**Kick-off: steerable drive wheel unit for heavy automated guided vehicles**

Small builders of heavy AGVs want a complete driven and steered wheel that they can pick from a catalogue and bolt under their own chassis. We expect to sell 200 a year. Works cost should stay under 6,000 dollars, bought parts included.

**Ratings**
- Wheel load 5,000 kg.
- Traction 5 kW, 1,010 N·m at the wheel; at least 55 m/min.
- Steering 3 kW, 1,650 N·m about the steering axis. It must turn the loaded wheel on the spot, at least 120° either way, and make a quarter turn in under 1.5 s.
- Supply 48 V, with 24 V for auxiliaries. The servo drives stay in the vehicle.
- IP54, for dusty factory halls with occasional splashes.

**Fit**
- The chassis face is 590 mm above the floor. It offers eight M12 screws on a 360 mm circle, one 10 mm dowel midway between two of them, and a 200 mm hole in the middle for the leads. Customers give us nothing else to mount on.
- Everything that swings must stay within a clear circle of 800 mm diameter.
- Apart from the wheel, nothing may hang lower than 60 mm above the floor.
- Mass up to 400 kg, the limit of our customers' workshop hoists.

**Use**
- Side force at the floor up to 20 kN in turns.
- With power off, one unit must hold 10 t of vehicle on a 5% ramp.
- Wheel bearings are to last 10,000 h at full load and speed.
- A worn wheel must be changed with the unit in the vehicle and the steering drive undisturbed, so that its zero isn't lost.
- A steering fault must not tear the leads.

Processes and suppliers are open.

## Design

**What five tonnes asks for**

The wheel carries 5,000 × 9.81 = 49 kN. Turning it on the spot scrubs the tread: for a 170 mm contact line at a friction of 0.6, that takes 0.6 × 49,050 × 0.17 / 4 = 1,250 N·m. The 1,650 N·m rating covers it. A 20 kN side force at the floor, 505 mm below the deck's underside, tips the fork with 10 kN·m.

**Motor, gears and brake inside an 800 mm circle**

A vertical traction motor over the wheel would leave the sides free. But only 130 mm lies between a 460 mm wheel and the chassis face, and a 5 kW motor is about 195 mm long. It would stick up through the customer's floor.

So the motor lies on the axle. With the gears in a case beside the wheel, their 81 mm would push the motor's end from 333 to 414 mm off the steering axis, outside the circle. The reduction therefore goes inside the hub, which also saves the mass of a gear case. The holding brake sits at the far end of the same shaft and ends at 243 mm.

The wheel is as large as the height allows: Ø460 leaves 8 mm under the cable guard.

**Two plates, not one arm**

A single arm would carry 49 kN at 121 mm from the wheel's middle, or 5.9 kN·m. In a 350 × 34 mm plate that bends the axle end by about 0.7 mm and tilts the tread. With two plates, each takes 24.5 kN at 51 mm, or 1.25 kN·m, and leans in by ML²/2EI = 0.15 mm over the 243 mm below the cross bars.

Each wheel bearing has 0.2 mm of play at its shoulder to take up that lean. Taper rollers would thrust the plates apart and need setting, so both are deep-groove ball bearings. A 6020 would last about 6,600 h; a 6022, rated 85 kN, gives (85/24.5)³ million turns, or about 16,000 h at 44 rpm. They sit on hollow 110 mm spigots, so the vehicle's weight bypasses the gears.

A plate of 175 mm radius would hang 55 mm above the floor. A flat 160 mm below the axle raises that to 70 mm.

**34:1 in the hub**

A 1,500 rpm motor needs about 34:1. One planetary stage would need a three-tooth sun, so there are two, both of module 2.5 with 102-tooth ring gears bolted to the hub. The first has an 18-tooth sun and a turning carrier; the second a 24-tooth sun and a fixed carrier. The ratio is 6.67 × 5.25 − 1 = 34, and the hub turns backward.

The motor's 31.8 N·m gives 1,081 N·m before losses, 1,010 N·m if they stay within 6.6%. The speed is 1,500/34 × π × 0.46 = 64 m/min. At the motor's 79 N·m peak the second sun's teeth carry 5.9 kN each, about 220 MPa in bending over 32 mm.

The fixed carrier's reaction, 35 × 79 = 2,765 N·m, passes through a splined torque tube to the brake-side spigot. The carrier floats on that spline, and the first sun floats because only one bearing ties its shaft to the fork, at the brake end. So the planets share their load. The planet pins are overhung and held by their press fits alone, which saves a second carrier wall.

**Steering round a fixed ring**

A steering motor on the vehicle would need a place that customers don't offer. Instead, the slewing ring's toothed outer ring bolts to the chassis, and a gearmotor under the deck walks its 24-tooth pinion round the 140 teeth.

With a 35:1 reducer the total is 204:1: 9.55 × 204 × 0.85 = 1,650 N·m and 88°/s. At 25:1 the torque falls to 1,180 N·m, below the scrub; at 50:1 a quarter turn takes 1.46 s before any ramps. Tooth load is 1,650/0.21 = 7.9 kN, or 8.4 kN on the shaft and double at peak. The reducer's output bearings are rated for 9 and 18 kN.

**Leads through the middle**

Three phases at 300 A peak would need a costly slip ring. Steering never turns endlessly, so the leads coil in the ring's 196 mm bore instead, with 520 mm or more between each clamp and its plug. The drive stops at 140°, limit sensors trip at about 141°, and a steel block meets the end of its groove at 146°. Peak steering torque puts 3,300/0.163 = 20 kN on that block, or 105 MPa in its 12 × 16 mm seat; C45 yields at about 305 MPa.

**Making two hundred a year within the cost**

Deck, plates and cross bars are C45 plate, flame cut, milled and bolted; that needs no pattern, and dowels bring the spigots' bores in line. The hub is different. Cut from solid steel it would start as a 197 kg blank and end near 90 kg, so hub and covers are sand cast in ductile iron.

Rings, spigots, carriers, tube and coupling are 42CrMo4. Suns, planets and pins are case-hardened 16MnCr5. One broach cuts both ring gears, and another cuts both carriers and the brake spigot. The tread is polyurethane rubber, poured round a crown on the hub.

**Bought in**

Both servo motors have standard flanges, and the steering reducer and the 60 N·m spring-applied brake are catalogue units too. So are bearings, seals, sensors, plugs and a line laser under the traction motor. The deck's second ear has a bore for a steering encoder, which isn't fitted.

**Building it, and changing a wheel**

The hub is closed as a unit with both gear stages. The fork is built complete with its steering gearmotor; then the wheel rolls in from the front and the spigots are pushed through the plates. Shaft, brake and traction motor follow, then the slewing ring, pinion and leads.

To change a wheel, traction motor, brake, shaft and spigots come out sideways. The brake spigot's flange has a flat 76 mm from the axle, which passes the steering motor by 1.6 mm. The steering drive stays put.

**Check against the brief**

Four changes asked for below are not yet in the model that follows: the steering motor's brake, the steering encoder, the leads of both, and the line laser's lead from the vehicle. All four must be made before release.

- Wheel load 5,000 kg: met in the bearings, 24.5 kN each against about 73 kN static. The tread's pressure and heating aren't shown and have to be worked out with its supplier; load test to follow.
- Traction 5 kW: met. 1,010 N·m: not shown until the losses are measured. Speed: met, 64 m/min.
- Steering 3 kW: met. 1,650 N·m: rests on an assumed efficiency of 0.85; to be measured. Range: met, ±140°. Quarter turn: 1.0 s plus ramps; to be tested.
- 48 V and 24 V supply, drives in the vehicle: met, but for the line laser, whose lead from the vehicle is still to be added.
- IP54: to be tested.
- Chassis face, screws, dowel and lead hole: met, 590 mm high, eight M12 on 360 mm, a 10 mm dowel midway, a 196 mm bore.
- Clear circle: met. The steering motor's leads reach furthest, about 345 mm against 400.
- Floor clearance: met with a new tread, 70 mm under the plates; 10 mm is left for wear and squeeze, so a wear limit has to be worked out. On a loose lead the line laser's plug would hang to 57 mm, so a spring steel clip under one of the laser's screws grips it 112 mm up.
- Mass: met on estimate, about 350 kg by a sum of the pieces.
- Side force 20 kN: to be tested. The deck joints are estimated to stay shut up to 2.4 t. A full skid at a friction of 0.6 exceeds that and leaves the wheel bearings a static safety of about 1. Before release, deck screws and bearings must be calculated for such a skid, and enlarged if they fail.
- Holding: met, 60 × 34 / 0.23 = 8.9 kN against 4.9 kN.
- Bearing life: met by calculation, 16,000 h running straight. In turns, 20 kN at the floor loads one bearing with 24.5 + 20 × 230/140 = 57 kN, good for only 1,200 h; how much turning still leaves 10,000 h has to be worked out.
- Wheel change with the steering undisturbed: met.
- Steering fault: missed at full speed. The stop block holds peak torque, but there is no buffer or slip clutch, so a full-speed runaway with dead sensors would overload the reducer. So the encoder and motor brake required below must also stop the steering short of the block, whatever its drive does: past a set angle, torque off and brake on. At 88°/s each 0.1 s of delay takes 9°, so that angle has to be worked out, and may use some of the 20° we have beyond the brief.
- Works cost: not costed; it must be, against the 6,000 dollars, before release. Plate fork, shared broaches, coiled leads and catalogue drives serve it.

Two further weak spots can't stay: steering has no brake of its own, and its angle is read at the motor, so gear backlash goes unseen. If power fails on the move, the loaded wheel can swing; a broken gear would go unseen too. The steering motor must come with a holding brake, which makes it longer, and the encoder must be fitted, to stop the vehicle when the two angles disagree. Both need leads through the ring's bore, and so does the line laser, whose plug on the fork has none from the vehicle yet. The room among the coils is still to be checked.

design.py (build123d, millimetres) builds the pieces and their assembly, and ends with product, the parts list, where each made piece names the folder of its shop programs. Its other words: bodies: what moves as one, the first standing still; joins: how the copies of a body hold; joints: a tree, each at 0 in the pose drawn; couples: gears, screws, belts and cables; cables: drawn only; order: each copy with the way it comes from, and how far; show: about six seconds of the product at work; stands: false if it is held, hung or bolted down; mounted: what a wall, door or bench holds; planet: wheels on a carrier; part_of: the larger machine; carries: the load of its use; yearly: how many are made in a year; spec: the ratings, loads, sizes and flows of such a product; drives: what moves each axis; tools: tool points with their payload; unit: two parts of one bought reducer or screw. Part 1 of 3:

FILE: design.py
"""Heavy-duty AGV drive and steering wheel: 5 t wheel load, 5 kW traction, 3 kW steering.

The toothed outer ring bolts under the vehicle. The fork hangs on the inner ring and is steered by a
gearmotor whose pinion walks round the teeth. The traction motor stands on the axle and drives the hub
through two planetary stages; its shaft runs on through the wheel to a holding brake.
"""
import math

from build123d import *


# A stepped shaft or bore is (z at its start, (diameter, z at its end), ...).
# A station is a distance along the axle from the middle of the wheel.

# ---- standard sizes
PITCH = {5: 0.8, 6: 1, 8: 1.25, 10: 1.5, 12: 1.75}  # ISO 261 coarse threads
TAP_DRILL = {5: 4.2, 6: 5, 8: 6.8, 10: 8.5, 12: 10.2}
CLEARANCE = {5: 5.5, 8: 9, 10: 11, 12: 13.5}  # ISO 273
COUNTERBORE = {5: (9, 6), 8: (14.5, 9), 10: (17.5, 11), 12: (20, 13)}  # across, deep
HEAD = {5: (8.5, 4), 8: (13, 6), 10: (16, 8), 12: (18, 10)}  # ISO 4762: head, key
KEY_SEAT, KEY_WAY = {6: 3.5}, {6: 2.8, 10: 3.3}  # DIN 6885, by key width: depth in the shaft, depth in the hub
KEY_PLAY = 0.3  # over a key's back
CORD, GROOVE_W, GROOVE_DEPTH = 3, 4, 2.3  # O-ring cord and its face groove
LEAD_IN, EDGE = 0.5, 1
PRESS, SLIP, RUN = 0.03, 0.04, 0.02  # interference, play of a pilot, play of a ground seat
DOWEL_PRESS, DOWEL_PLAY, CLOCK_PLAY = 0.02, 0.03, 0.2  # a dowel's interference, its play in the piece that comes off, and there if it only clocks a pilot
GROUND_PILOT, MILLED_PILOT = 0.08, 0.2  # play of the pilots over 250 mm
OUTER_FIT = 0.05  # P6 seat round a turning outer ring
BEARING_FIT = 0.015  # m5 seat under a turning inner ring
SEAL_GRIP, LIP_SQUEEZE = 0.3, 0.4  # a lip seal's rim over its bore; how far a lip is pressed back
PRESSURE_ANGLE, BACKLASH = 20, 0.05  # each gear's teeth are thinner by this share of the module

# ---- main heights
WHEEL_D, WHEEL_W, TREAD_EDGE = 460, 186, 8
AXLE_Z = WHEEL_D / 2
MOUNT_Z = 590
DECK_Z, DECK_T = 505, 20
DECK_TOP = DECK_Z + DECK_T

# ---- slewing ring
STEER_MODULE, RING_TEETH, PINION_TEETH = 3, 140, 24
RING_H, RING_TURN = 60, 10
RING_Z = MOUNT_Z - RING_H
OUTER_RING_OUT = (0, (STEER_MODULE * (RING_TEETH + 2), 50), (411, RING_H))
OUTER_RING_IN = (0, (300, 5), (292, 48), (300, RING_H))
CHASSIS_PCD, CHASSIS_HOLES, CHASSIS_THREAD = 360, 8, 20
CHASSIS_DOWEL_D, CHASSIS_DOWEL_DEPTH, CHASSIS_DOWEL_ANGLE = 10, 14, 247.5
INNER_RING_Z, INNER_RING_H, CABLE_BORE, RING_PILOT = 522, 64, 196, 284
INNER_RING_OUT = (0, (RING_PILOT - MILLED_PILOT, 13), (288, 56), (RING_PILOT - MILLED_PILOT, INNER_RING_H))
INNER_RING_IN = (0, (CABLE_BORE, INNER_RING_H))
INNER_PCD, INNER_SCREWS = 230, 8
RACE_D, RACE_Z, BALL_D, BALLS = 290, 557, 20, 36
RACE_R, RACE_OFFSET = 10.4, 0.27  # gothic arches that touch each ball at four points, 45 degrees off the axis
SPACER_OUT, SPACER_IN, SPACER_EDGE = (-4, (16, 4)), (-4, (10, 4)), 0.3
FILL_ANGLE, FILL_D = 292.5, 21  # filling hole
PLUG_PIN_R, PLUG_PIN_D = 115, 6
PLUG_R, PLUG_L, PLUG_PIN_L = 99, 40, 50
PLUG_PIN_DEPTH = PLUG_PIN_L + 0.3
PLUG_OUT, PLUG_RACE_R = (0, (FILL_D - 0.2, PLUG_L)), RACE_D / 2 - 0.3
NIPPLE_ANGLE, NIPPLE_THREAD, NIPPLE_SUNK = 247.5, 9, 12
NIPPLE_WELL_D, NIPPLE_WELL_DEPTH, NIPPLE_WELL_MOUTH = 18, 9, 2  # the nipple is sunk in the bore's wall, clear of the leads that slide there
STOP_R, STOP_W, STOP_H, STOP_ARC, STOP_SEAT, STOP_SCREW_ANGLE = 163, 16, 26, 6, 12, 4.5  # a curved block, let into the deck
STOP_GROOVE_W, STOP_GROOVE_DEPTH, STOP_ANGLE = 17, 10, 146
STEER_RANGE = 140  # the drive's own limit; the sensors trip at 141 and the block stops at 146 degrees
HOME_R, HOME_ANGLE, HOME_MARK_D, HOME_MARK_DEPTH = 194, 197, 12, 9
LIMIT_ANGLE = STOP_ARC + 7  # limit sensors either side of the stop block
SENSOR_D, SENSOR_L, SENSOR_GAP = 8, 60, 1

# ---- deck
DECK_R, EAR_X, EAR_FRONT, EAR_BACK, EAR_CORNER, DECK_BLEND = 223, 266, -197, -80, 8, 12
PINION_CENTRES, PINION_ANGLE = STEER_MODULE * (RING_TEETH + PINION_TEETH) / 2, 214
REDUCER_PILOT, REDUCER_PCD = 110, 130  # the reducer's output flange
ENCODER_AT, ENCODER_BORE, ENCODER_PCD = (208, -136), 48, 60
DECK_SCREW_Y, DECK_DOWEL_Y, DECK_SCREW_SUNK = (-163, -136, -104, 104, 136, 163), 68, 9
DOWEL_D, DOWEL_L, DOWEL_SLOT = 8, 24, 10
DOWEL_DEPTH = DOWEL_L / 2 + 1

# ---- fork
PLATE_IN, PLATE_T, PLATE_R, PLATE_FLAT, PLATE_EDGE = 104, 34, 175, 160, 2
PLATE_OUT, PLATE_TOP = PLATE_IN + PLATE_T, DECK_Z - AXLE_Z
PLATE_MID = PLATE_IN + PLATE_T / 2
DECK_SCREW_X = PLATE_MID - 3  # inboard, so that 2.4 t of side force at the tread leaves the plates' roots shut
BAR_REACH, BAR_Z, BAR_H = 172, 473, 31.5  # the deck bears on the plates only
BAR_SCREW_Y, BAR_SCREW_Z, BAR_THREAD = (122, 150), 484, 23
BAR_DOWEL_Y = 88  # these dowels bring the two plates' bores in line
GUARD_W, GUARD_L, GUARD_T, GUARD_SCREW_AT, GUARD_THREAD = 204, 244, 5, (60, 112), 13
CHANNEL_W, NOTCH_CORNER, NOTCH_LAND, RAMP_ANGLE, RAMP_CORNER = 106, 11, 4, 30, 10
NOTCH_FLOOR = 476 - AXLE_Z
DECK_THREAD = 24
FILL_PORT_R, FILL_PORT_D, OIL_PLUG_PITCH, OIL_PLUG_L = 125, 20, 1.5, 10  # a port in each plate reaches the hub's plug on that side
PORT_ANGLES = (330, 270)  # filling and level port in the motor plate, drain port in the brake plate

# ---- cable clamps on the guard, and the y and diameter of the lead in each groove
CLAMP_X, CLAMP_L, CLAMP_H, CLAMP_T, CLAMP_SCREW_Y, CLAMP_GRIP = 77, 104, 15, 12, 46, 0.9
CLAMP_Z = BAR_Z + CLAMP_H
MOTOR_LEADS = {"second limit": (-37, 3), "traction V": (-23, 11), "traction W": (-7, 11), "traction encoder": (8, 6), "traction U": (23, 11), "first limit": (37, 3)}
BRAKE_LEADS = {"steering encoder": (-36, 6), "steering V": (-24, 8), "home": (-12, 3), "steering W": (0, 8), "steering U": (16, 8), "brake": (34, 4.5)}

# ---- spigots and wheel bearings
# Deep-groove bearings make no thrust, so the wheel's load doesn't spread the fork and nothing has to be set. A ball bearing is (bore, outside, wide, ball, balls).
WHEEL_BEARING, BRAKE_BEARING = (110, 170, 28, 19, 14), (25, 62, 17, 11, 7)  # 6022, 6305
WHEEL_BEARING_AT, BRAKE_BEARING_AT = 56, 116
WHEEL_PLAY = 0.2  # at each spigot's shoulder; the plates lean in by as much under full load
HUB_SEAL, BRAKE_SEAL = (130, 180, 12), (24, 40, 7)
SPIGOT_END, MOTOR_FLANGE_D, BRAKE_FLANGE_D, SPIGOT_FLANGE_T = 50, 182, 192, 14
SPIGOT_L = PLATE_OUT - SPIGOT_END
SPIGOT_SEAT, SPIGOT_LAND = WHEEL_BEARING[0] - RUN, HUB_SEAL[0] - RUN
SPIGOT_NOSE = (0, (SPIGOT_SEAT, WHEEL_BEARING_AT + WHEEL_BEARING[2] + WHEEL_PLAY - SPIGOT_END), (SPIGOT_LAND, SPIGOT_L - SPIGOT_FLANGE_T))
SPIGOT_CONES = {SPIGOT_SEAT: (105, 5.5), SPIGOT_LAND: (124.5, 6)}  # 25 degree lead-ins for the bearing and, to DIN 3760, for the seal's lips
FLANGE_PLAY = 0.5
MOTOR_SPIGOT_OUT, BRAKE_SPIGOT_OUT = [(*SPIGOT_NOSE, (d - FLANGE_PLAY, SPIGOT_L)) for d in (MOTOR_FLANGE_D, BRAKE_FLANGE_D)]
FLAT_AT, FLAT_PLAY, RECESS_CORNER, FLANGE_CORNER = 76, 0.1, 11, 12  # the brake spigot's flat keys it in its plate, and lets it out past the steering motor
SPIGOT_PCD, SPIGOT_DOWEL_ANGLE, SPIGOT_JACK_ANGLE = 156, 15, 105
MOTOR_PILOT, MOTOR_PCD = 114.3, 200  # 176-frame servo flange
SPLINE_BORE, SPLINE_D = 55.5, 60  # one broach cuts both carriers and the brake spigot
MOTOR_SPIGOT_IN = (0, (80, SPIGOT_L - 4), (MOTOR_PILOT, SPIGOT_L))
BRAKE_SPIGOT_IN = (0, (SPLINE_BORE, BRAKE_BEARING_AT - SPIGOT_END), (BRAKE_BEARING[1], SPIGOT_L))
FLANGE_ORING, ADAPTER_ORING = 122, 72

# ---- wheel
HUB_D, HUB_END, COVER_D, COVER_SEAT, COVER_T = 384, WHEEL_W / 2, 350, 85, 16
RING_GEAR_D, RIB_D, RIB_FROM, RIB_TO = 296, 262, 7, 24
CROWN_D, CROWN_END, CROWN_EDGE = 414, 83, 2  # the tread wraps round this crown's sides, and is 23 thick over it, which the mould cures without voids
RIM_GROOVES, RIM_GROOVE_W, RIM_GROOVE_DEPTH = (-60, -20, 20, 60), 10, 2  # they key the poured tread
HUB_IN = (-HUB_END, (COVER_D, -COVER_SEAT), (RING_GEAR_D, RIB_FROM), (RIB_D, RIB_TO), (RING_GEAR_D, COVER_SEAT), (COVER_D, HUB_END))
HUB_ORING, COVER_PCD, COVER_SCREWS, COVER_THREAD = 303, 328, 12, 21
COVER_END = 52
COVER_H = COVER_SEAT + COVER_T - COVER_END
COVER_OUT = (0, (200, COVER_H - COVER_T), (COVER_D - GROUND_PILOT, COVER_H))
COVER_IN = (0, (158, WHEEL_BEARING_AT - COVER_END), (WHEEL_BEARING[1] - OUTER_FIT, COVER_H - HUB_SEAL[2]), (HUB_SEAL[1], COVER_H))

# ---- planetary stages
MODULE, ANNULUS_TEETH, PLANETS = 2.5, 102, 3
SUN1_TEETH, PLANET1_TEETH, SUN2_TEETH, PLANET2_TEETH = 18, 42, 24, 39
ORBIT1, ORBIT2 = MODULE * (SUN1_TEETH + PLANET1_TEETH) / 2, MODULE * (SUN2_TEETH + PLANET2_TEETH) / 2
RING1_W, RING2_W, RING_GEAR_PCD = 24.5, 39.5, 279
NEEDLE1, NEEDLE2 = (20, 26, 16), (30, 37, 26)  # HK2016, HK3026
WASHER1, WASHER2 = (20, 35, 1), (30, 47, 1)  # AS2035, AS3047
END_PLAY, SUN_PLAY, SPLINE_PLAY = 0.1, 0.25, 0.1  # at each end of a planet and of the second sun; between the spline's flanks
PLANET1_W, PLANET2_W = 18, 32
PLANET1_OUT, PLANET1_IN = (0, (MODULE * (PLANET1_TEETH + 2), PLANET1_W)), (0, (NEEDLE1[1] - PRESS, PLANET1_W))
PLANET2_OUT, PLANET2_IN = (0, (MODULE * (PLANET2_TEETH + 2), PLANET2_W)), (0, (NEEDLE2[1] - PRESS, PLANET2_W))
PIN1_SEAT, PIN2_SEAT, PIN1_PRESS, PIN2_PRESS = 16, 24, 0.04, 0.07  # heavy press fits, which alone hold the overhung pins
PIN1_SPAN, PIN2_SPAN = PLANET1_W + 2 * (WASHER1[2] + END_PLAY), PLANET2_W + 2 * (WASHER2[2] + END_PLAY)
PIN1_OUT = (-11.5, (PIN1_SEAT + PIN1_PRESS, 0), (NEEDLE1[0] - RUN, PIN1_SPAN), (32, PIN1_SPAN + 4))
PIN2_OUT = (-21.5, (PIN2_SEAT + PIN2_PRESS, 0), (NEEDLE2[0] - RUN, PIN2_SPAN), (42, PIN2_SPAN + 4))
CLIP_ROOM, CLIP_GROOVE_D, CLIP_GROOVE_W = 76, 57, 2.15  # DIN 471 60 x 2
CARRIER2_H, SPLINE2_L = 22, 17
CARRIER2_FACE = CARRIER2_H - SPIGOT_END
CARRIER2_OUT, CARRIER2_IN = (0, (198, CARRIER2_H)), (0, (SPLINE_BORE, SPLINE2_L), (CLIP_ROOM, CARRIER2_H))
GREASE_PCD, GREASE_HOLE_D = 120, 8  # ways through the fixed carrier to the wheel bearing behind it
TUBE_L, TUBE_PLAY, TUBE_TURN = 58, 0.05, 180 / SUN2_TEETH  # the torque tube, the play between its flanks, and where its first tooth stands
TUBE_OUT, TUBE_IN = (0, (SPLINE_D - 2 * SPLINE_PLAY, TUBE_L)), (0, (34, TUBE_L))
TUBE_GROOVE = (CLIP_GROOVE_D, TUBE_L - CARRIER2_H + SPLINE2_L, CLIP_GROOVE_W)  # diameter, start, width
TUBE_THIN = BACKLASH * MODULE - SPLINE_PLAY + TUBE_PLAY
CARRIER1_AT, CARRIER1_H, SPLINE_L = 8, 17, 12
CARRIER1_FACE = CARRIER1_AT + CARRIER1_H
CARRIER1_OUT = (0, (80, 5), (184, CARRIER1_H))
CARRIER1_IN = (0, (SPLINE_BORE, SPLINE_L), (CLIP_ROOM, CARRIER1_H))
BUSH_FLANGE, BUSH_L, BUSH_BORE, BUSH_EDGE = 1, 13.7, 30.5, 0.3  # the two bushes shut the sun's needle bearing in
BUSH_OUT, BUSH_IN = (0, (43, BUSH_FLANGE), (NEEDLE2[1] + PRESS, BUSH_L)), (0, (BUSH_BORE, BUSH_L))
BUSH_CONES = {BUSH_BORE: (33.5, 2.5)}  # leads the input shaft into the needles
SUN2_AT = CARRIER2_FACE + BUSH_FLANGE + SUN_PLAY
SUN2_L = CARRIER1_FACE - SUN_PLAY - SUN2_AT
SUN2_OUT = (0, (MODULE * (SUN2_TEETH + 2), CARRIER1_AT - SUN2_AT), (SPLINE_D - 2 * SPLINE_PLAY, SUN2_L))
SUN2_IN = (0, (NEEDLE2[1] - PRESS, SUN2_L))
SUN2_GROOVE = (CLIP_GROOVE_D, CARRIER1_AT + SPLINE_L - SUN2_AT, CLIP_GROOVE_W)
COLLAR_AT = CARRIER1_FACE + BUSH_FLANGE
SUN1_FROM, SUN1_TO, SUN1_PITCH_D = COLLAR_AT + 1, 46, MODULE * SUN1_TEETH
SHAFT_FROM, SHAFT_TO, MOTOR_SHAFT_D, BRAKE_SHAFT_D, SEAL_LAND = -198, 64, 35, 22, BRAKE_SEAL[0] - RUN
SHAFT_OUT = (SHAFT_FROM, (BRAKE_SHAFT_D - RUN, -165), (SEAL_LAND, -137), (BRAKE_BEARING[0] + BEARING_FIT, -BRAKE_BEARING_AT), (NEEDLE2[0] - RUN, COLLAR_AT),
             (38, SUN1_FROM), (MODULE * (SUN1_TEETH + 2), SUN1_TO), (SUN1_PITCH_D - 2 * SPLINE_PLAY, SHAFT_TO))
SHAFT_CONES = {SEAL_LAND: (BRAKE_SHAFT_D - RUN, 3)}  # the bearing passes clear over this land
SHAFT_GROOVE = (23.9, -BRAKE_BEARING_AT - BRAKE_BEARING[2] - 1.3, 1.3)  # DIN 471 25 x 1.2
BRAKE_KEY, BRAKE_KEY_AT = (6, 6, 28), -181  # DIN 6885 A: wide, high, long
ROTOR_SHOULDER, COUPLING_AT, COUPLING_SPLINE_L, CHIP_GROOVE_D, CHIP_GROOVE_W = 5, 48, 20, 47, 4.15
COUPLING_L = PLATE_OUT - ROTOR_SHOULDER - COUPLING_AT
COUPLING_OUT = (0, (58, COUPLING_L))
COUPLING_IN = (0, (40.5, COUPLING_SPLINE_L + CHIP_GROOVE_W), (MOTOR_SHAFT_D + RUN, COUPLING_L))  # a slide fit on the servo's standard 35 mm shaft
COUPLING_TURN = 180 / SUN1_TEETH  # from the keyway to the spline's first gap: the keyway tops one tooth, and its sides run out in the gaps
SET_SCREW_D, SET_SCREW_L, SET_SCREW_AT, SET_SCREW_ANGLES = 8, 10, 53, (0, 90)  # one on the middle of the key, one on the shaft

# ---- brake and its adapter
ADAPTER_D, ADAPTER_H, BRAKE_SPIGOT_PCD, BRAKE_PILOT = 148, 27, 168, 60
ADAPTER_PILOT_L = PLATE_OUT - BRAKE_BEARING_AT - BRAKE_BEARING[2] - END_PLAY
ADAPTER_PCD, ADAPTER_THREAD, ADAPTER_SEAL_TO, LEAK_ROOM_AT = 104, 16, 15, 17
ADAPTER_OUT = (-ADAPTER_PILOT_L, (BRAKE_BEARING[1] - SLIP, 0), (ADAPTER_D, ADAPTER_H))
ADAPTER_IN = (-ADAPTER_PILOT_L, (54, ADAPTER_SEAL_TO - BRAKE_SEAL[2]), (BRAKE_SEAL[1], ADAPTER_SEAL_TO), (32, LEAK_ROOM_AT), (BRAKE_PILOT, ADAPTER_H))
VENT_ANGLE, VENT_AT, VENT_DEPTH, VENT_D, VENT_PITCH, VENT_L, VENT_THREAD = 45, 7, 49, 8, 1, 8, 12  # the hub's breather, ahead of the shaft seal
WEEP_ANGLE, WEEP_AT, WEEP_DEPTH, WEEP_D = 260, 20.5, 47, 6  # what passes the seal is flung off and runs out here
FLINGER, FLINGER_AT = (23.6, 44, 3), 19
BRAKE_AT = PLATE_OUT + ADAPTER_H
BRAKE_D, BRAKE_L, BRAKE_PCD, BRAKE_CAP_D, BRAKE_THREAD = 152, 78, 137, 55, 14
BRAKE_FLANGE_T, BRAKE_DISC_T, BRAKE_GAP, MAGNET_AT, BRAKE_SCREW_SEAT = 6, 8, 0.3, 22, 38
BRAKE_LEAD_ANGLE, BRAKE_LEAD_AT = 68, 46
BRAKE_SPRING_PCD, BRAKE_SPRING_DEPTH = 68, 22

# ---- steering gearmotor
PINION_Z, PINION_H, CAP_D, CAP_T = 519, 53, 48, 6
OUTPUT_MODULE, OUTPUT_TEETH, OUTPUT_D, OUTPUT_FLANK_ANGLE, OUTPUT_PLAY = 1.25, 24, 32, 30, 0.05  # the reducer's spline, DIN 5480 32 x 1.25 x 24
PINION_BORE = OUTPUT_D - 2 * OUTPUT_MODULE
PINION_OUT = (0, (48, RING_Z - PINION_Z), (STEER_MODULE * (PINION_TEETH + 2), PINION_H))
PINION_IN = (0, (PINION_BORE, PINION_H))
CAP_OUT = (-1.5, (PINION_BORE - 0.1, 0), (CAP_D, CAP_T))
REDUCER_RATIO = 35
REDUCER_A, REDUCER_FLANGE_T, REDUCER_HEAD_L, REDUCER_ROUND = 112, 10, 64, 122
REDUCER_GEAR_L, REDUCER_NECK_D, REDUCER_NECK_L, REDUCER_L = 51, 108, 32, 201
STEER_PILOT, STEER_PCD = 110, 145  # 120-frame servo flange


class Servo:
    """A square servo motor: flange face at z = 0, shaft toward +z, terminal box on the +y side."""

    def __init__(self, **sizes):
        self.__dict__.update(sizes)


TRACTION = Servo(side=176, flat=90, barrel=172, corner=8, flange=16, body=122, length=156, shield=(170, 70, 174), edge=1.5, grooves=(25, 33), seams=(16, 121, 132),
                 pilot=MOTOR_PILOT, pcd=MOTOR_PCD, screw=12, shaft=(MOTOR_SHAFT_D, 65), key=(10, 50), stator=(158, 100), bearing=(40, 80, 18), cap=(72, 39), ties=150,
                 box=(58, 38, 22), gland=32, gland_at=137, plate=(24, 40, 65))
STEERING = Servo(side=120, flat=70, barrel=118, corner=10, flange=11, body=104, length=110, shield=(120, 70, 118), edge=1.5, grooves=(18, 26), seams=(11, 103),
                 pilot=STEER_PILOT, pcd=STEER_PCD, screw=8, shaft=(22, 55), key=(6, 40), stator=(110, 68), bearing=(25, 52, 15), cap=(70, 14), ties=104,
                 box=(60, 40, 14), gland=25, gland_at=76, plate=(24, 20, 27))
SEAM, RATING_PLATE_T = 0.8, 0.5
ENCODER_GLAND_X = -21  # on the steering motor's terminal box
POWER_GLAND_X = 7

# ---- laser marker under the traction motor
MARKER_AT, MARKER_A, MARKER_L, MARKER_FOOT, MARKER_SCREWS, MARKER_THREAD = (-10, -118), 44, 56, 5, 56, 10
MARKER_CLIP_T, MARKER_CLIP_TAB, MARKER_CLIP_NECK, MARKER_CLIP_REACH = 1, (11, 10), 6, 36  # the tab ends close to the marker's body, which keeps the clip from turning
MARKER_JAW, MARKER_JAW_L, MARKER_JAW_SLOT = 8 + SLIP, 10, 4  # round the plug's neck; the slot lets the wires in


# ================================================================ sketches and features

def polar(r, angle):
    return r * math.cos(math.radians(angle)), r * math.sin(math.radians(angle))


def angles(count, start=0):
    return [start + 360 * k / count for k in range(count)]


def bolt_circle(pcd, count, start=0):
    return [polar(pcd / 2, a) for a in angles(count, start)]


PINION_AT = polar(PINION_CENTRES, PINION_ANGLE)
CHASSIS_BOLTS = bolt_circle(CHASSIS_PCD, CHASSIS_HOLES)
CHASSIS_DOWEL = polar(CHASSIS_PCD / 2, CHASSIS_DOWEL_ANGLE)
HOME_MARK = polar(HOME_R, HOME_ANGLE - RING_TURN)
INNER_BOLTS = bolt_circle(INNER_PCD, INNER_SCREWS)
PLUG_PIN_AT = polar(PLUG_PIN_R, FILL_ANGLE)
SENSORS = [polar(HOME_R, HOME_ANGLE), polar(STOP_R, LIMIT_ANGLE), polar(STOP_R, -LIMIT_ANGLE)]
STOP_BOLTS = [polar(STOP_R, side * STOP_SCREW_ANGLE) for side in (1, -1)]
DECK_BOLTS = [(side * DECK_SCREW_X, y) for side in (1, -1) for y in DECK_SCREW_Y]
DECK_DOWELS = [(side * PLATE_MID, side * DECK_DOWEL_Y) for side in (1, -1)]
REDUCER_BOLTS = [(PINION_AT[0] + x, PINION_AT[1] + y) for x, y in bolt_circle(REDUCER_PCD, 4, 45)]
ENCODER_BOLTS = [(ENCODER_AT[0] + x, ENCODER_AT[1] + y) for x, y in bolt_circle(ENCODER_PCD, 4)]
BAR_BOLTS = [(side * y, BAR_SCREW_Z - AXLE_Z) for side in (1, -1) for y in BAR_SCREW_Y]
BAR_DOWELS = [(side * BAR_DOWEL_Y, BAR_SCREW_Z - AXLE_Z) for side in (1, -1)]
FILL_PORT, DRAIN_PORT = [polar(FILL_PORT_R, a) for a in PORT_ANGLES]
GUARD_BOLTS = [(x * GUARD_SCREW_AT[0], y * GUARD_SCREW_AT[1]) for y in (1, -1) for x in (1, -1)]
CLAMP_BOLTS = [(x * CLAMP_X, y * CLAMP_SCREW_Y) for x in (1, -1) for y in (1, -1)]
SPIGOT_BOLTS, SPIGOT_DOWEL = bolt_circle(SPIGOT_PCD, 6, 30), polar(SPIGOT_PCD / 2, SPIGOT_DOWEL_ANGLE)
BRAKE_SPIGOT_BOLTS = bolt_circle(BRAKE_SPIGOT_PCD, 6)[1:]  # the sixth place falls on the flat
SPIGOT_JACKS, COVER_JACKS = bolt_circle(SPIGOT_PCD, 2, SPIGOT_JACK_ANGLE), bolt_circle(COVER_PCD, 2)  # M8 threads to force them off
ADAPTER_BOLTS, ADAPTER_DOWEL, BRAKE_BOLTS = bolt_circle(ADAPTER_PCD, 6), polar(ADAPTER_PCD / 2, 90), bolt_circle(BRAKE_PCD, 6, 30)
MOTOR_BOLTS, STEER_BOLTS = bolt_circle(MOTOR_PCD, 4, 45), bolt_circle(STEER_PCD, 4, 45)
MARKER_BOLTS = [(MARKER_AT[0] + side * MARKER_SCREWS / 2, MARKER_AT[1]) for side in (1, -1)]
COVER_BOLTS = bolt_circle(COVER_PCD, COVER_SCREWS, 15)
RING2_BOLTS, RING1_BOLTS = bolt_circle(RING_GEAR_PCD, 8), bolt_circle(RING_GEAR_PCD, 4, 22.5)
PINS1, PINS2, GREASE_HOLES = bolt_circle(2 * ORBIT1, PLANETS), bolt_circle(2 * ORBIT2, PLANETS), bolt_circle(GREASE_PCD, 6, 30)
BRAKE_SPRINGS = bolt_circle(BRAKE_SPRING_PCD, 6)

UP = (Align.CENTER, Align.CENTER, Align.MIN)
DOWN = (Align.CENTER, Align.CENTER, Align.MAX)


def corners(steps, edge=LEAD_IN, inside=False, cones=None):
    """The (diameter, z) corners of a stepped shaft or bore, with every outside edge chamfered; a step in cones begins with a lead-in: (first diameter, length)."""
    z, rows = steps[0], steps[1:]
    into = 1 if inside else -1
    points = []
    for k, (d, end) in enumerate(rows):
        before, after = [edge if not 0 <= n < len(rows) else min(edge, max(into * (rows[n][0] - d) / 2, 0)) for n in (k - 1, k + 1)]
        first, length = (cones or {}).get(d, (d + 2 * into * before, before))
        for point in ((first, z), (d, z + length), (d, end - after), (d + 2 * into * after, end)):
            if not points or math.dist(point, points[-1]) > 1e-6:
                points.append(point)
        z = end
    return points


def section(points):
    """A half section through (diameter, z) corners, to be revolved about Z."""
    return Face(Wire.make_polygon([(d / 2, 0, z) for d, z in points]))


def half_section(outside, inside=None, edge=LEAD_IN, cones=None):
    """The half section of a turned piece between its outside steps and its bore."""
    bore = corners(inside, edge, True, cones) if inside else [(0, outside[0]), (0, outside[-1][1])]
    return section(corners(outside, edge, cones=cones) + bore[::-1])


def band(inner, outer, z, height):
    """The half section of a plain ring."""
    return section([(inner, z), (outer, z), (outer, z + height), (inner, z + height)])


def oring_groove(bore, z):
    """The half section of a face groove for an O-ring of that bore, from z upward."""
    return band(bore + CORD - GROOVE_W, bore + CORD + GROOVE_W, z, GROOVE_DEPTH)


def gothic_arch(z, side):
    """A raceway's section: two arcs whose centres lie beyond the ball's. side is 1 in the outer ring and -1 in the inner."""
    middle, half = RACE_D / 2 - side * RACE_OFFSET, math.sqrt(RACE_R ** 2 - RACE_OFFSET ** 2)
    return Face(Wire([Edge.make_three_point_arc((middle - way * half, 0, z), (middle, 0, z + way * (RACE_R - RACE_OFFSET)), (middle + way * half, 0, z)) for way in (1, -1)]))


def flank(module, teeth, thin, low, high, angle=PRESSURE_ANGLE):
    """(radius, half the tooth's angle) along an involute flank between two radii."""
    alpha = math.radians(angle)
    pitch_r = module * teeth / 2
    base = pitch_r * math.cos(alpha)
    half = (math.pi * module / 2 - thin) / (2 * pitch_r) + math.tan(alpha) - alpha
    start = max(low, base)
    radii = [start + (high - start) * (k / 4) ** 1.5 for k in range(5)]
    points = [(r, math.degrees(half - math.tan(math.acos(base / r)) + math.acos(base / r))) for r in radii]
    return [(low, points[0][1])] * (low < base) + points


def toothed(teeth, points):
    """A gear's outline from one flank, with a tooth on +X."""
    edges = []
    (root, foot), (tip, land) = points[0], points[-1]
    for a in angles(teeth):
        rise, fall = ([Vector(*polar(r, a + side * half)) for r, half in points] for side in (-1, 1))
        curves = [[Edge.make_line(*side[:2]), Edge.make_spline(side[1:])] if len(side) > 5 else [Edge.make_spline(side)] for side in (rise, fall)]
        edges += [*curves[0], Edge.make_three_point_arc(rise[-1], polar(tip, a), fall[-1]), *curves[1][::-1],
                  Edge.make_three_point_arc(fall[0], polar(root, a + 180 / teeth), polar(root, a + 360 / teeth - foot))]
    return Face(Wire(edges))


def spur(module, teeth, thin=None):
    """An external gear, its teeth drawn on past the blank's rim."""
    r = module * teeth / 2
    return toothed(teeth, flank(module, teeth, thin or BACKLASH * module, r - 1.25 * module, r + module + 0.2))


ANNULUS_FLANK = flank(MODULE, ANNULUS_TEETH, -BACKLASH * MODULE, MODULE * (ANNULUS_TEETH / 2 - 1) - 0.2, MODULE * (ANNULUS_TEETH / 2 + 1.25))
SPLINE_FLANK = flank(MODULE, SUN2_TEETH, BACKLASH * MODULE - SPLINE_PLAY, SPLINE_BORE / 2 - 0.2, SPLINE_D / 2)
COUPLING_FLANK = flank(MODULE, SUN1_TEETH, BACKLASH * MODULE - SPLINE_PLAY, COUPLING_IN[1][0] / 2 - 0.2, SUN1_PITCH_D / 2)
OUTPUT_THICK = (OUTPUT_D - OUTPUT_MODULE * (OUTPUT_TEETH + 1.1)) * math.tan(math.radians(OUTPUT_FLANK_ANGLE))  # what the profile shift adds to a tooth
PINION_FLANK = flank(OUTPUT_MODULE, OUTPUT_TEETH, -OUTPUT_THICK, PINION_BORE / 2 - 0.2, OUTPUT_D / 2, OUTPUT_FLANK_ANGLE)
OUTPUT_FLANK = flank(OUTPUT_MODULE, OUTPUT_TEETH, OUTPUT_PLAY - OUTPUT_THICK, PINION_BORE / 2 - 0.1 * OUTPUT_MODULE, OUTPUT_D / 2 - 0.1 * OUTPUT_MODULE, OUTPUT_FLANK_ANGLE)


def ring_gear_steps(width):
    return (0, (RING_GEAR_D - GROUND_PILOT, width)), (0, (MODULE * (ANNULUS_TEETH - 2), width))


def at(points, z=0, flip=False):
    """Places on the face at height z; a flipped one looks down."""
    return [Location((x, y, z), (180 * flip, 0, 0)) for x, y in points]


def drill(places, d, depth, mouth=0.0):
    """Holes into the face at each place, with a chamfered mouth."""
    with Locations(*places):
        Cylinder(d / 2, depth, align=DOWN, mode=Mode.SUBTRACT)
        if mouth:
            Cone(d / 2, d / 2 + mouth, mouth, align=DOWN, mode=Mode.SUBTRACT)


def core_depth(size, thread):
    return thread + 3 * PITCH[size]


def tap(places, size, thread):
    """Blind tapped holes, drilled three pitches deeper."""
    drill(places, size, thread)
    drill(places, TAP_DRILL[size], core_depth(size, thread))


def counterbore(places, size, depth):
    """Clearance holes with sunk heads for socket screws."""
    drill(places, CLEARANCE[size], depth)
    drill(places, *COUNTERBORE[size])


def keyway(bore, width, length, z=0):
    """A keyway on the +X side of a bore."""
    with Locations((0, 0, z)):
        Box(bore / 2 + KEY_WAY[width], width, length, align=(Align.MIN, Align.CENTER, Align.MIN), mode=Mode.SUBTRACT)


def key_outline(shaft, width, length, z, sunk):
    """A round-ended key's outline on the floor of its seat, on the +X side of a shaft."""
    with BuildSketch(Plane((shaft / 2 - sunk, 0, z), x_dir=(0, 0, 1), z_dir=(1, 0, 0)), mode=Mode.PRIVATE) as outline:
        SlotOverall(length, width)
    return outline.sketch


def stop_arc(middle, half, width):
    """A round-ended strip along the stop's circle."""
    with BuildSketch(mode=Mode.PRIVATE) as outline:
        SlotArc(Edge.make_circle(STOP_R, start_angle=middle - half, end_angle=middle + half), width)
    return outline.sketch


# ================================================================ slewing ring

def make_outer_ring():
    with BuildPart() as ring:
        revolve(half_section(OUTER_RING_OUT, OUTER_RING_IN, EDGE), Axis.Z)
        revolve(gothic_arch(RACE_Z - RING_Z, 1), Axis.Z, mode=Mode.SUBTRACT)
        drill(at(CHASSIS_BOLTS, RING_H), 12, CHASSIS_THREAD)
        drill(at(CHASSIS_BOLTS, RING_H), TAP_DRILL[12], RING_H)
        drill(at([CHASSIS_DOWEL], RING_H), CHASSIS_DOWEL_D, CHASSIS_DOWEL_DEPTH, LEAD_IN)
        drill(at([HOME_MARK], flip=True), HOME_MARK_D, HOME_MARK_DEPTH)
        extrude(stop_arc(-RING_TURN, STOP_ANGLE + STOP_ARC, STOP_GROOVE_W), STOP_GROOVE_DEPTH, dir=(0, 0, 1), mode=Mode.SUBTRACT)
        extrude(spur(STEER_MODULE, RING_TEETH), RING_H, dir=(0, 0, 1), mode=Mode.INTERSECT)
    return ring.part


def radial(angle, r, z):
    """A place on the radius at that angle, looking outward."""
    return Plane((*polar(r, angle), z), x_dir=(*polar(1, angle + 90), 0), z_dir=(*polar(1, angle), 0)).location


NIPPLE_WELL = radial(NIPPLE_ANGLE, CABLE_BORE / 2 - EDGE, RACE_Z - INNER_RING_Z) * Rot(180, 0, 0)
NIPPLE_SEAT = NIPPLE_WELL * Pos(0, 0, -NIPPLE_SUNK)


def make_inner_ring():
    z, wall = RACE_Z - INNER_RING_Z, (RACE_D - CABLE_BORE) / 2 + 2
    with BuildPart() as ring:
        revolve(half_section(INNER_RING_OUT, INNER_RING_IN, EDGE), Axis.Z)
        revolve(gothic_arch(z, -1), Axis.Z, mode=Mode.SUBTRACT)
        counterbore(at(INNER_BOLTS, INNER_RING_H), 12, INNER_RING_H)
        drill([radial(FILL_ANGLE, RACE_D / 2, z)], FILL_D, wall)
        drill(at([PLUG_PIN_AT], INNER_RING_H), PLUG_PIN_D, PLUG_PIN_DEPTH)
        drill([radial(NIPPLE_ANGLE, RACE_D / 2, z)], TAP_DRILL[6], wall)
        drill([NIPPLE_WELL], NIPPLE_WELL_D, NIPPLE_WELL_DEPTH, NIPPLE_WELL_MOUTH)
        with Locations(NIPPLE_WELL * Pos(0, 0, -NIPPLE_WELL_DEPTH)):  # the drill's point
            Cone(0, NIPPLE_WELL_D / 2, 0.3 * NIPPLE_WELL_D, align=DOWN, mode=Mode.SUBTRACT)
        drill([NIPPLE_SEAT], 6, NIPPLE_THREAD)
    return ring.part


PLUG_CROSS_HOLE = Location((0, FILL_D / 2, PLUG_PIN_R - PLUG_R), (-90, 0, 0))


def make_filling_plug():
    """Its end carries on the raceway; it stays soft, so it is set back and takes no load."""
    with BuildPart() as plug:
        revolve(half_section(PLUG_OUT), Axis.Z)
        with Locations(Location((0, 0, -PLUG_R), (90, 0, 0))):
            Torus(PLUG_RACE_R, BALL_D / 2, mode=Mode.SUBTRACT)
        drill([PLUG_CROSS_HOLE], PLUG_PIN_D + 0.1, FILL_D)
    return plug.part


def make_ball_spacer():
    with BuildPart() as spacer:
        revolve(half_section(SPACER_OUT, SPACER_IN, SPACER_EDGE), Axis.Z)
    return spacer.part


# ================================================================ deck and fork

def deck_outline():
    """A disc with two ears, each blending into the rim at the axle."""
    blend = ((EAR_X - DECK_R) ** 2 + EAR_BACK ** 2) / (2 * (EAR_X - DECK_R))
    meet = math.sqrt(DECK_R ** 2 - EAR_FRONT ** 2)
    with BuildSketch(mode=Mode.PRIVATE) as outline:
        with BuildLine():
            ThreePointArc((DECK_R, 0), (0, DECK_R), (-DECK_R, 0))
            RadiusArc((-DECK_R, 0), (-EAR_X, EAR_BACK), blend)
            Polyline((-EAR_X, EAR_BACK), (-EAR_X, EAR_FRONT), (-meet, EAR_FRONT))
            ThreePointArc((-meet, EAR_FRONT), (0, -DECK_R), (meet, EAR_FRONT))
            Polyline((meet, EAR_FRONT), (EAR_X - EAR_CORNER, EAR_FRONT), (EAR_X, EAR_FRONT + EAR_CORNER), (EAR_X, EAR_BACK))
            RadiusArc((EAR_X, EAR_BACK), (DECK_R, 0), blend)
        make_face()
        fillet(outline.vertices().filter_by(lambda v: abs(abs(v.X) - meet) < 0.01), DECK_BLEND)
        fillet(outline.vertices().sort_by_distance((-EAR_X, EAR_FRONT, 0))[0], EAR_CORNER)
    return outline.sketch


def make_deck():
    with BuildPart() as deck:
        extrude(deck_outline(), DECK_T, dir=(0, 0, 1))
        chamfer(deck.edges().group_by(Axis.Z)[-1], EDGE)
        drill(at([(0, 0)], DECK_T), RING_PILOT, DECK_TOP - INNER_RING_Z, LEAD_IN)
        drill(at([(0, 0)], flip=True), CABLE_BORE, DECK_T, EDGE)
        drill(at([PINION_AT], flip=True), REDUCER_PILOT, DECK_T, LEAD_IN)
        drill(at([ENCODER_AT], DECK_T), ENCODER_BORE, DECK_T, EDGE)
        for holes, size in ((INNER_BOLTS, 12), (REDUCER_BOLTS, 8), (ENCODER_BOLTS, 5), (SENSORS, SENSOR_D)):
            drill(at(holes, DECK_T), size, DECK_T)
        drill(at(DECK_BOLTS, DECK_T), CLEARANCE[12], DECK_T)
        drill(at(DECK_BOLTS, DECK_T), COUNTERBORE[12][0], DECK_SCREW_SUNK)
        extrude(Pos(0, 0, DECK_T) * stop_arc(0, STOP_ARC, STOP_W + SLIP), STOP_SEAT, dir=(0, 0, -1), mode=Mode.SUBTRACT)
        drill(at(STOP_BOLTS, DECK_T), CLEARANCE[8], DECK_T)
        drill(at(DECK_DOWELS[:1], flip=True), DOWEL_D + DOWEL_PLAY, DOWEL_DEPTH, LEAD_IN)
        with BuildSketch():  # a slot for the second dowel takes up the fork's width
            with Locations(DECK_DOWELS[1]):
                SlotOverall(DOWEL_SLOT, DOWEL_D + DOWEL_PLAY)
        extrude(amount=DOWEL_DEPTH, mode=Mode.SUBTRACT)
    return deck.part


def make_stop_block():
    """It runs in the outer ring's groove; its pocket in the deck takes the blow, and two screws hold it down"""
    with BuildPart() as block:
        extrude(stop_arc(0, STOP_ARC, STOP_W), STOP_H, dir=(0, 0, 1))
        chamfer(block.edges().group_by(Axis.Z)[0], LEAD_IN)
        drill(at(STOP_BOLTS, STOP_H), 8, STOP_H)
    return block.part


def plate_outline():
    """A side plate from outside, with the axle at the origin."""
    with BuildSketch(mode=Mode.PRIVATE) as outline:
        Circle(PLATE_R)
        Rectangle(2 * PLATE_R, PLATE_TOP, align=(Align.CENTER, Align.MIN))
        with Locations((0, -PLATE_FLAT)):
            Rectangle(2 * PLATE_R, PLATE_R, align=(Align.CENTER, Align.MAX), mode=Mode.SUBTRACT)
    return outline.sketch


def top_edge(points, station):
    """Places on a side plate's top edge."""
    return [Location((x, PLATE_TOP, station - PLATE_IN), (-90, 0, 0)) for x in points]


def flatted(d, flat, corner):
    """A disc with a flat on its +X side."""
    with BuildSketch(mode=Mode.PRIVATE) as outline:
        Circle(d / 2)
        with Locations((flat, 0)):
            Rectangle(d, d, align=(Align.MIN, Align.CENTER), mode=Mode.SUBTRACT)
        fillet(outline.vertices().group_by(Axis.X)[-1], corner)
    return outline.sketch


def flange_recess():
    return flatted(BRAKE_FLANGE_D, FLAT_AT + FLAT_PLAY, RECESS_CORNER)


def side_plate(port):
    """What both side plates have: the spigot's bore, the cable notch, an oil port, and holes for cross bars and deck."""
    with BuildPart(mode=Mode.PRIVATE) as plate:
        extrude(plate_outline(), PLATE_T, dir=(0, 0, 1))
        chamfer(plate.edges().group_by(Axis.Z)[-1], PLATE_EDGE)
        with BuildSketch():
            with Locations((0, NOTCH_FLOOR)):
                RectangleRounded(CHANNEL_W, 2 * BAR_H, NOTCH_CORNER, align=(Align.CENTER, Align.MIN))
        extrude(amount=PLATE_T, mode=Mode.SUBTRACT)
        with BuildSketch(Plane((0, NOTCH_FLOOR, NOTCH_LAND), x_dir=(1, 0, 0), z_dir=(0, *polar(-1, -RAMP_ANGLE)))):
            RectangleRounded(CHANNEL_W - 2 * SLIP, 100, RAMP_CORNER, align=(Align.CENTER, Align.MIN))
        extrude(amount=100, both=True, mode=Mode.SUBTRACT)
        drill(at([(0, 0)], PLATE_T - SPIGOT_FLANGE_T), HUB_SEAL[0] + RUN, PLATE_T, LEAD_IN)
        drill(at([port], PLATE_T), FILL_PORT_D, PLATE_T)
        counterbore(at(BAR_BOLTS, PLATE_T), 8, PLATE_T)
        drill(at(BAR_DOWELS, flip=True), DOWEL_D + DOWEL_PLAY, DOWEL_DEPTH, LEAD_IN)
        tap(top_edge(DECK_SCREW_Y, DECK_SCREW_X), 12, DECK_THREAD)
        drill(top_edge([DECK_DOWEL_Y], PLATE_MID), DOWEL_D - DOWEL_PRESS, DOWEL_DEPTH, LEAD_IN)
    return plate.part


def make_motor_plate():
    with BuildPart() as plate:
        add(side_plate(FILL_PORT))
        drill(at([(0, 0)], PLATE_T), MOTOR_FLANGE_D, SPIGOT_FLANGE_T, LEAD_IN)
        drill(at(SPIGOT_BOLTS, PLATE_T), 8, PLATE_T)
        drill(at([SPIGOT_DOWEL], PLATE_T - SPIGOT_FLANGE_T), DOWEL_D - DOWEL_PRESS, DOWEL_DEPTH, LEAD_IN)
        drill(at(MOTOR_BOLTS, PLATE_T), 12, PLATE_T)
        tap(at(MARKER_BOLTS, PLATE_T), 5, MARKER_THREAD)
    return plate.part


def make_brake_plate():
    with BuildPart() as plate:
        add(side_plate(DRAIN_PORT))
        extrude(Pos(0, 0, PLATE_T) * flange_recess(), SPIGOT_FLANGE_T, dir=(0, 0, -1), mode=Mode.SUBTRACT)
        chamfer(plate.faces().sort_by(Axis.Z)[-1].inner_wires().sort_by(SortBy.LENGTH)[-1].edges(), LEAD_IN)
        drill(at(BRAKE_SPIGOT_BOLTS, PLATE_T), 10, PLATE_T)
    return plate.part


def make_marker_clip():
    """Holds the laser marker's plug up off the floor. It is slid over the wires onto the plug's neck, then screwed down with the marker"""
    outside = MARKER_JAW + 2 * MARKER_CLIP_T
    with BuildPart() as clip:
        with BuildSketch():
            Rectangle(*MARKER_CLIP_TAB)
            Rectangle(MARKER_CLIP_REACH - MARKER_JAW_L, MARKER_CLIP_NECK, align=(Align.MAX, Align.CENTER))
            Circle(CLEARANCE[5] / 2, mode=Mode.SUBTRACT)
        extrude(amount=MARKER_CLIP_T)
        with BuildSketch(Plane((-MARKER_CLIP_REACH, 0, outside / 2), x_dir=(0, 1, 0), z_dir=(1, 0, 0))):
            RectangleRounded(outside, outside, 2)
            RectangleRounded(MARKER_JAW, MARKER_JAW, 1, mode=Mode.SUBTRACT)
            Rectangle(MARKER_JAW_SLOT, outside, align=(Align.CENTER, Align.MIN), mode=Mode.SUBTRACT)
        extrude(amount=MARKER_JAW_L)
    return clip.part


def bar_outline():
    """A cross bar from above, about the steering axis; it is cut back round the cable bore."""
    with BuildSketch(mode=Mode.PRIVATE) as outline:
        with Locations((0, CHANNEL_W / 2)):
            Rectangle(2 * PLATE_IN, BAR_REACH - CHANNEL_W / 2, align=(Align.CENTER, Align.MIN))
        Circle(CABLE_BORE / 2, mode=Mode.SUBTRACT)
    return outline.sketch


def bar_ends(points):
    """Places on both ends of a cross bar."""
    return [Location((side * PLATE_IN, y, BAR_SCREW_Z - BAR_Z), (0, 90 * side, 0)) for side in (1, -1) for y in points]


def make_cross_bar():
    """Two of them tie the side plates together."""
    with BuildPart() as bar:
        extrude(bar_outline(), BAR_H, dir=(0, 0, 1))
        tap(bar_ends(BAR_SCREW_Y), 8, BAR_THREAD)
        drill(bar_ends([BAR_DOWEL_Y]), DOWEL_D - DOWEL_PRESS, DOWEL_DEPTH, LEAD_IN)
        tap(at(GUARD_BOLTS[:2], flip=True), 5, GUARD_THREAD)
    return bar.part


def guard_outline():
    with BuildSketch(mode=Mode.PRIVATE) as outline:
        RectangleRounded(GUARD_W, GUARD_L, 8)
    return outline.sketch


def make_cable_guard():
    """Keeps the coiled leads off the wheel, and carries their clamps"""
    with BuildPart() as guard:
        extrude(guard_outline(), GUARD_T)
        drill(at(GUARD_BOLTS, GUARD_T), CLEARANCE[5], GUARD_T)
        drill(at(CLAMP_BOLTS, GUARD_T), 5, GUARD_T)
    return guard.part

CLAMP_HOLES = [Location((x, CLAMP_H, 0), (-90, 0, 0)) for x in (CLAMP_SCREW_Y, -CLAMP_SCREW_Y)]


def clamp_outline():
    with BuildSketch(mode=Mode.PRIVATE) as outline:
        Rectangle(CLAMP_L, CLAMP_H, align=(Align.CENTER, Align.MIN))
    return outline.sketch


def clamp_grooves(leads):
    """(place on the joint face, drill size) of each groove."""
    return [((y, 0), round(CLAMP_GRIP * d, 1)) for y, d in leads.values()]


def clamp_half(leads):
    """Two of them, screwed face to face, squeeze each lead by a tenth and keep the steering's pull off the glands"""
    with BuildPart(mode=Mode.PRIVATE) as half:
        extrude(clamp_outline(), CLAMP_T / 2, dir=(0, 0, 1), both=True)
        for spot, d in clamp_grooves(leads):
            drill(at([spot], CLAMP_T / 2), d, CLAMP_T)
        drill(CLAMP_HOLES, CLEARANCE[5], CLAMP_H)
    return half.part


def make_motor_side_clamp():
    with BuildPart() as half:
        add(clamp_half(MOTOR_LEADS))
    return half.part


def make_brake_side_clamp():
    with BuildPart() as half:
        add(clamp_half(BRAKE_LEADS))
    return half.part


def spigot(outside, bore, oring):
    """A hollow stub axle, pushed through its side plate and the hub's seal into the wheel bearing."""
    with BuildPart(mode=Mode.PRIVATE) as stub:
        revolve(half_section(outside, bore, EDGE, SPIGOT_CONES), Axis.Z)
        revolve(oring_groove(oring, SPIGOT_L - GROOVE_DEPTH), Axis.Z, mode=Mode.SUBTRACT)
    return stub.part


def make_motor_spigot():
    with BuildPart() as stub:
        add(spigot(MOTOR_SPIGOT_OUT, MOTOR_SPIGOT_IN, FLANGE_ORING))
        counterbore(at(SPIGOT_BOLTS, SPIGOT_L), 8, SPIGOT_FLANGE_T)
        drill(at([SPIGOT_DOWEL], SPIGOT_L), DOWEL_D + CLOCK_PLAY, SPIGOT_FLANGE_T)
        drill(at(SPIGOT_JACKS, SPIGOT_L), 8, SPIGOT_FLANGE_T)
    return stub.part


def flange_outline():
    return flatted(BRAKE_FLANGE_D - FLANGE_PLAY, FLAT_AT, FLANGE_CORNER)


def make_brake_spigot():
    """Its spline takes the drive's reaction from the torque tube."""
    with BuildPart() as stub:
        add(spigot(BRAKE_SPIGOT_OUT, BRAKE_SPIGOT_IN, ADAPTER_ORING))
        extrude(flange_outline(), SPIGOT_L, dir=(0, 0, 1), mode=Mode.INTERSECT)
        drill(at(BRAKE_SPIGOT_BOLTS, SPIGOT_L), CLEARANCE[10], SPIGOT_FLANGE_T)
        tap(at(ADAPTER_BOLTS, SPIGOT_L), 8, ADAPTER_THREAD)
        drill(at([ADAPTER_DOWEL], SPIGOT_L), DOWEL_D + CLOCK_PLAY, DOWEL_DEPTH, LEAD_IN)
        extrude(toothed(SUN2_TEETH, SPLINE_FLANK), SPIGOT_L, dir=(0, 0, 1), mode=Mode.SUBTRACT)
    return stub.part


VENT, WEEP = radial(VENT_ANGLE, ADAPTER_D / 2, VENT_AT), radial(WEEP_ANGLE, ADAPTER_D / 2, WEEP_AT)


def make_brake_adapter():
    with BuildPart() as adapter:
        revolve(half_section(ADAPTER_OUT, ADAPTER_IN), Axis.Z)
        counterbore(at(ADAPTER_BOLTS, ADAPTER_H), 8, ADAPTER_H)
        drill(at([ADAPTER_DOWEL], flip=True), DOWEL_D - DOWEL_PRESS, DOWEL_DEPTH, LEAD_IN)
        tap(at(BRAKE_BOLTS, ADAPTER_H), 5, BRAKE_THREAD)
        drill([VENT], VENT_D - VENT_PITCH, VENT_DEPTH)
        with Locations(VENT * Pos(0, 0, -VENT_DEPTH)):  # the drill's point
            Cone(0, (VENT_D - VENT_PITCH) / 2, 0.3 * (VENT_D - VENT_PITCH), align=DOWN, mode=Mode.SUBTRACT)
        drill([VENT], VENT_D, VENT_THREAD)
        drill([WEEP], WEEP_D, WEEP_DEPTH)
    return adapter.part


# ================================================================ wheel

def rim_corners():
    """Where hub and tread meet, from end to end."""
    half = [(HUB_D, HUB_END), (HUB_D, CROWN_END), (CROWN_D - 2 * CROWN_EDGE, CROWN_END), (CROWN_D, CROWN_END - CROWN_EDGE)]
    return [(d, -z) for d, z in half] + half[::-1]


def rim_groove(z):
    return band(CROWN_D - 2 * RIM_GROOVE_DEPTH, CROWN_D + 2, z - RIM_GROOVE_W / 2, RIM_GROOVE_W)


def make_hub():
    with BuildPart() as hub:
        revolve(section(rim_corners() + corners(HUB_IN, inside=True)[::-1]), Axis.Z)
        for z in RIM_GROOVES:
            revolve(rim_groove(z), Axis.Z, mode=Mode.SUBTRACT)
        for z in (COVER_SEAT - GROOVE_DEPTH, -COVER_SEAT):
            revolve(oring_groove(HUB_ORING, z), Axis.Z, mode=Mode.SUBTRACT)
        tap(at(COVER_BOLTS, COVER_SEAT) + at(COVER_BOLTS, -COVER_SEAT, flip=True), 8, COVER_THREAD)
        drill(at(RING2_BOLTS + RING1_BOLTS, RIB_TO), 8, RIB_TO - RIB_FROM)
    return hub.part


def make_tread():
    """Poured onto the blasted and primed hub, and cured there."""
    with BuildPart() as tread:
        revolve(section([*rim_corners(), (WHEEL_D, HUB_END), (WHEEL_D, -HUB_END)]), Axis.Z)
        fillet(tread.edges().filter_by(GeomType.CIRCLE).group_by(SortBy.RADIUS)[-1], TREAD_EDGE)
        for z in RIM_GROOVES:
            revolve(rim_groove(z), Axis.Z)
    return tread.part


def make_hub_cover():
    with BuildPart() as cover:
        revolve(half_section(COVER_OUT, COVER_IN, EDGE), Axis.Z)
        counterbore(at(COVER_BOLTS, COVER_H), 8, COVER_T)
        drill(at([(FILL_PORT_R, 0)], COVER_H), 12, COVER_T)
        drill(at(COVER_JACKS, COVER_H), 8, COVER_T)
    return cover.part


# ================================================================ planetary stages

def ring_gear(width, bolts):
    with BuildPart(mode=Mode.PRIVATE) as gear:
        revolve(half_section(*ring_gear_steps(width)), Axis.Z)
        drill(at(bolts, width), CLEARANCE[8], width)
        extrude(toothed(ANNULUS_TEETH, ANNULUS_FLANK), width, dir=(0, 0, 1), mode=Mode.SUBTRACT)
    return gear.part


def make_first_ring_gear():
    with BuildPart() as gear:
        add(ring_gear(RING1_W, RING1_BOLTS))
    return gear.part


def make_second_ring_gear():
    with BuildPart() as gear:
        add(ring_gear(RING2_W, RING2_BOLTS))
    return gear.part


def make_first_planet():
    with BuildPart() as planet:
        revolve(half_section(PLANET1_OUT, PLANET1_IN), Axis.Z)
        extrude(spur(MODULE, PLANET1_TEETH), PLANET1_W, dir=(0, 0, 1), mode=Mode.INTERSECT)
    return planet.part


def make_second_planet():
    with BuildPart() as planet:
        revolve(half_section(PLANET2_OUT, PLANET2_IN), Axis.Z)
        extrude(spur(MODULE, PLANET2_TEETH), PLANET2_W, dir=(0, 0, 1), mode=Mode.INTERSECT)
    return planet.part


def make_first_pin():
    with BuildPart() as pin:
        revolve(half_section(PIN1_OUT), Axis.Z)
    return pin.part


def make_second_pin():
    with BuildPart() as pin:
        revolve(half_section(PIN2_OUT), Axis.Z)
    return pin.part


def make_first_carrier():
    """Splined onto the second sun's teeth."""
    with BuildPart() as carrier:
        revolve(half_section(CARRIER1_OUT, CARRIER1_IN), Axis.Z)
        drill(at(PINS1, CARRIER1_H), PIN1_SEAT, CARRIER1_H, LEAD_IN)
        extrude(toothed(SUN2_TEETH, SPLINE_FLANK), SPLINE_L, dir=(0, 0, 1), mode=Mode.SUBTRACT)
    return carrier.part


def make_fixed_carrier():
    """It floats on the torque tube's spline, so that its three planets share the load."""
    with BuildPart() as carrier:
        revolve(half_section(CARRIER2_OUT, CARRIER2_IN), Axis.Z)
        drill(at(PINS2, CARRIER2_H), PIN2_SEAT, CARRIER2_H, LEAD_IN)
        drill(at(GREASE_HOLES, CARRIER2_H), GREASE_HOLE_D, CARRIER2_H)
        extrude(toothed(SUN2_TEETH, SPLINE_FLANK), SPLINE2_L, dir=(0, 0, 1), mode=Mode.SUBTRACT)
    return carrier.part


def clip_groove(groove):
    d, z, width = groove
    return band(d, d + 10, z, width)


def make_torque_tube():
    """Clipped into the fixed carrier; the brake spigot slides onto it at any tooth."""
    with BuildPart() as tube:
        revolve(half_section(TUBE_OUT, TUBE_IN, EDGE), Axis.Z)
        revolve(clip_groove(TUBE_GROOVE), Axis.Z, mode=Mode.SUBTRACT)
        extrude(Rot(0, 0, TUBE_TURN) * spur(MODULE, SUN2_TEETH, TUBE_THIN), TUBE_L, dir=(0, 0, 1), mode=Mode.INTERSECT)
    return tube.part


def make_second_sun():
    with BuildPart() as sun:
        revolve(half_section(SUN2_OUT, SUN2_IN), Axis.Z)
        revolve(clip_groove(SUN2_GROOVE), Axis.Z, mode=Mode.SUBTRACT)
        extrude(spur(MODULE, SUN2_TEETH), SUN2_L, dir=(0, 0, 1), mode=Mode.INTERSECT)
    return sun.part


def make_thrust_bush():
    """One is pressed into each end of the second sun."""
    with BuildPart() as bush:
        revolve(half_section(BUSH_OUT, BUSH_IN, BUSH_EDGE, BUSH_CONES), Axis.Z)
    return bush.part


def make_input_shaft():
    """The first sun is cut on it; its teeth run on, topped, into the coupling. With one bearing only, at the far end, the sun floats between its planets."""
    width, high, length = BRAKE_KEY
    with BuildPart() as shaft:
        revolve(half_section(SHAFT_OUT, cones=SHAFT_CONES), Axis.Z)
        revolve(clip_groove(SHAFT_GROOVE), Axis.Z, mode=Mode.SUBTRACT)
        extrude(spur(MODULE, SUN1_TEETH), -SHAFT_FROM, dir=(0, 0, 1), both=True, mode=Mode.INTERSECT)
        extrude(key_outline(BRAKE_SHAFT_D, width, length, BRAKE_KEY_AT, KEY_SEAT[width]), high, mode=Mode.SUBTRACT)
    return shaft.part


SET_SCREW_HOLES = [radial(a, COUPLING_OUT[1][0] / 2, SET_SCREW_AT) for a in SET_SCREW_ANGLES]
SET_SCREW_HOLE_DEPTH = (COUPLING_OUT[1][0] - MOTOR_SHAFT_D) / 2 + 1  # right through the wall
SET_SCREW_TIPS = [radial(a, MOTOR_SHAFT_D / 2 + key, SET_SCREW_AT) for a, key in zip(SET_SCREW_ANGLES, (KEY_WAY[TRACTION.key[0]] - KEY_PLAY, 0))]
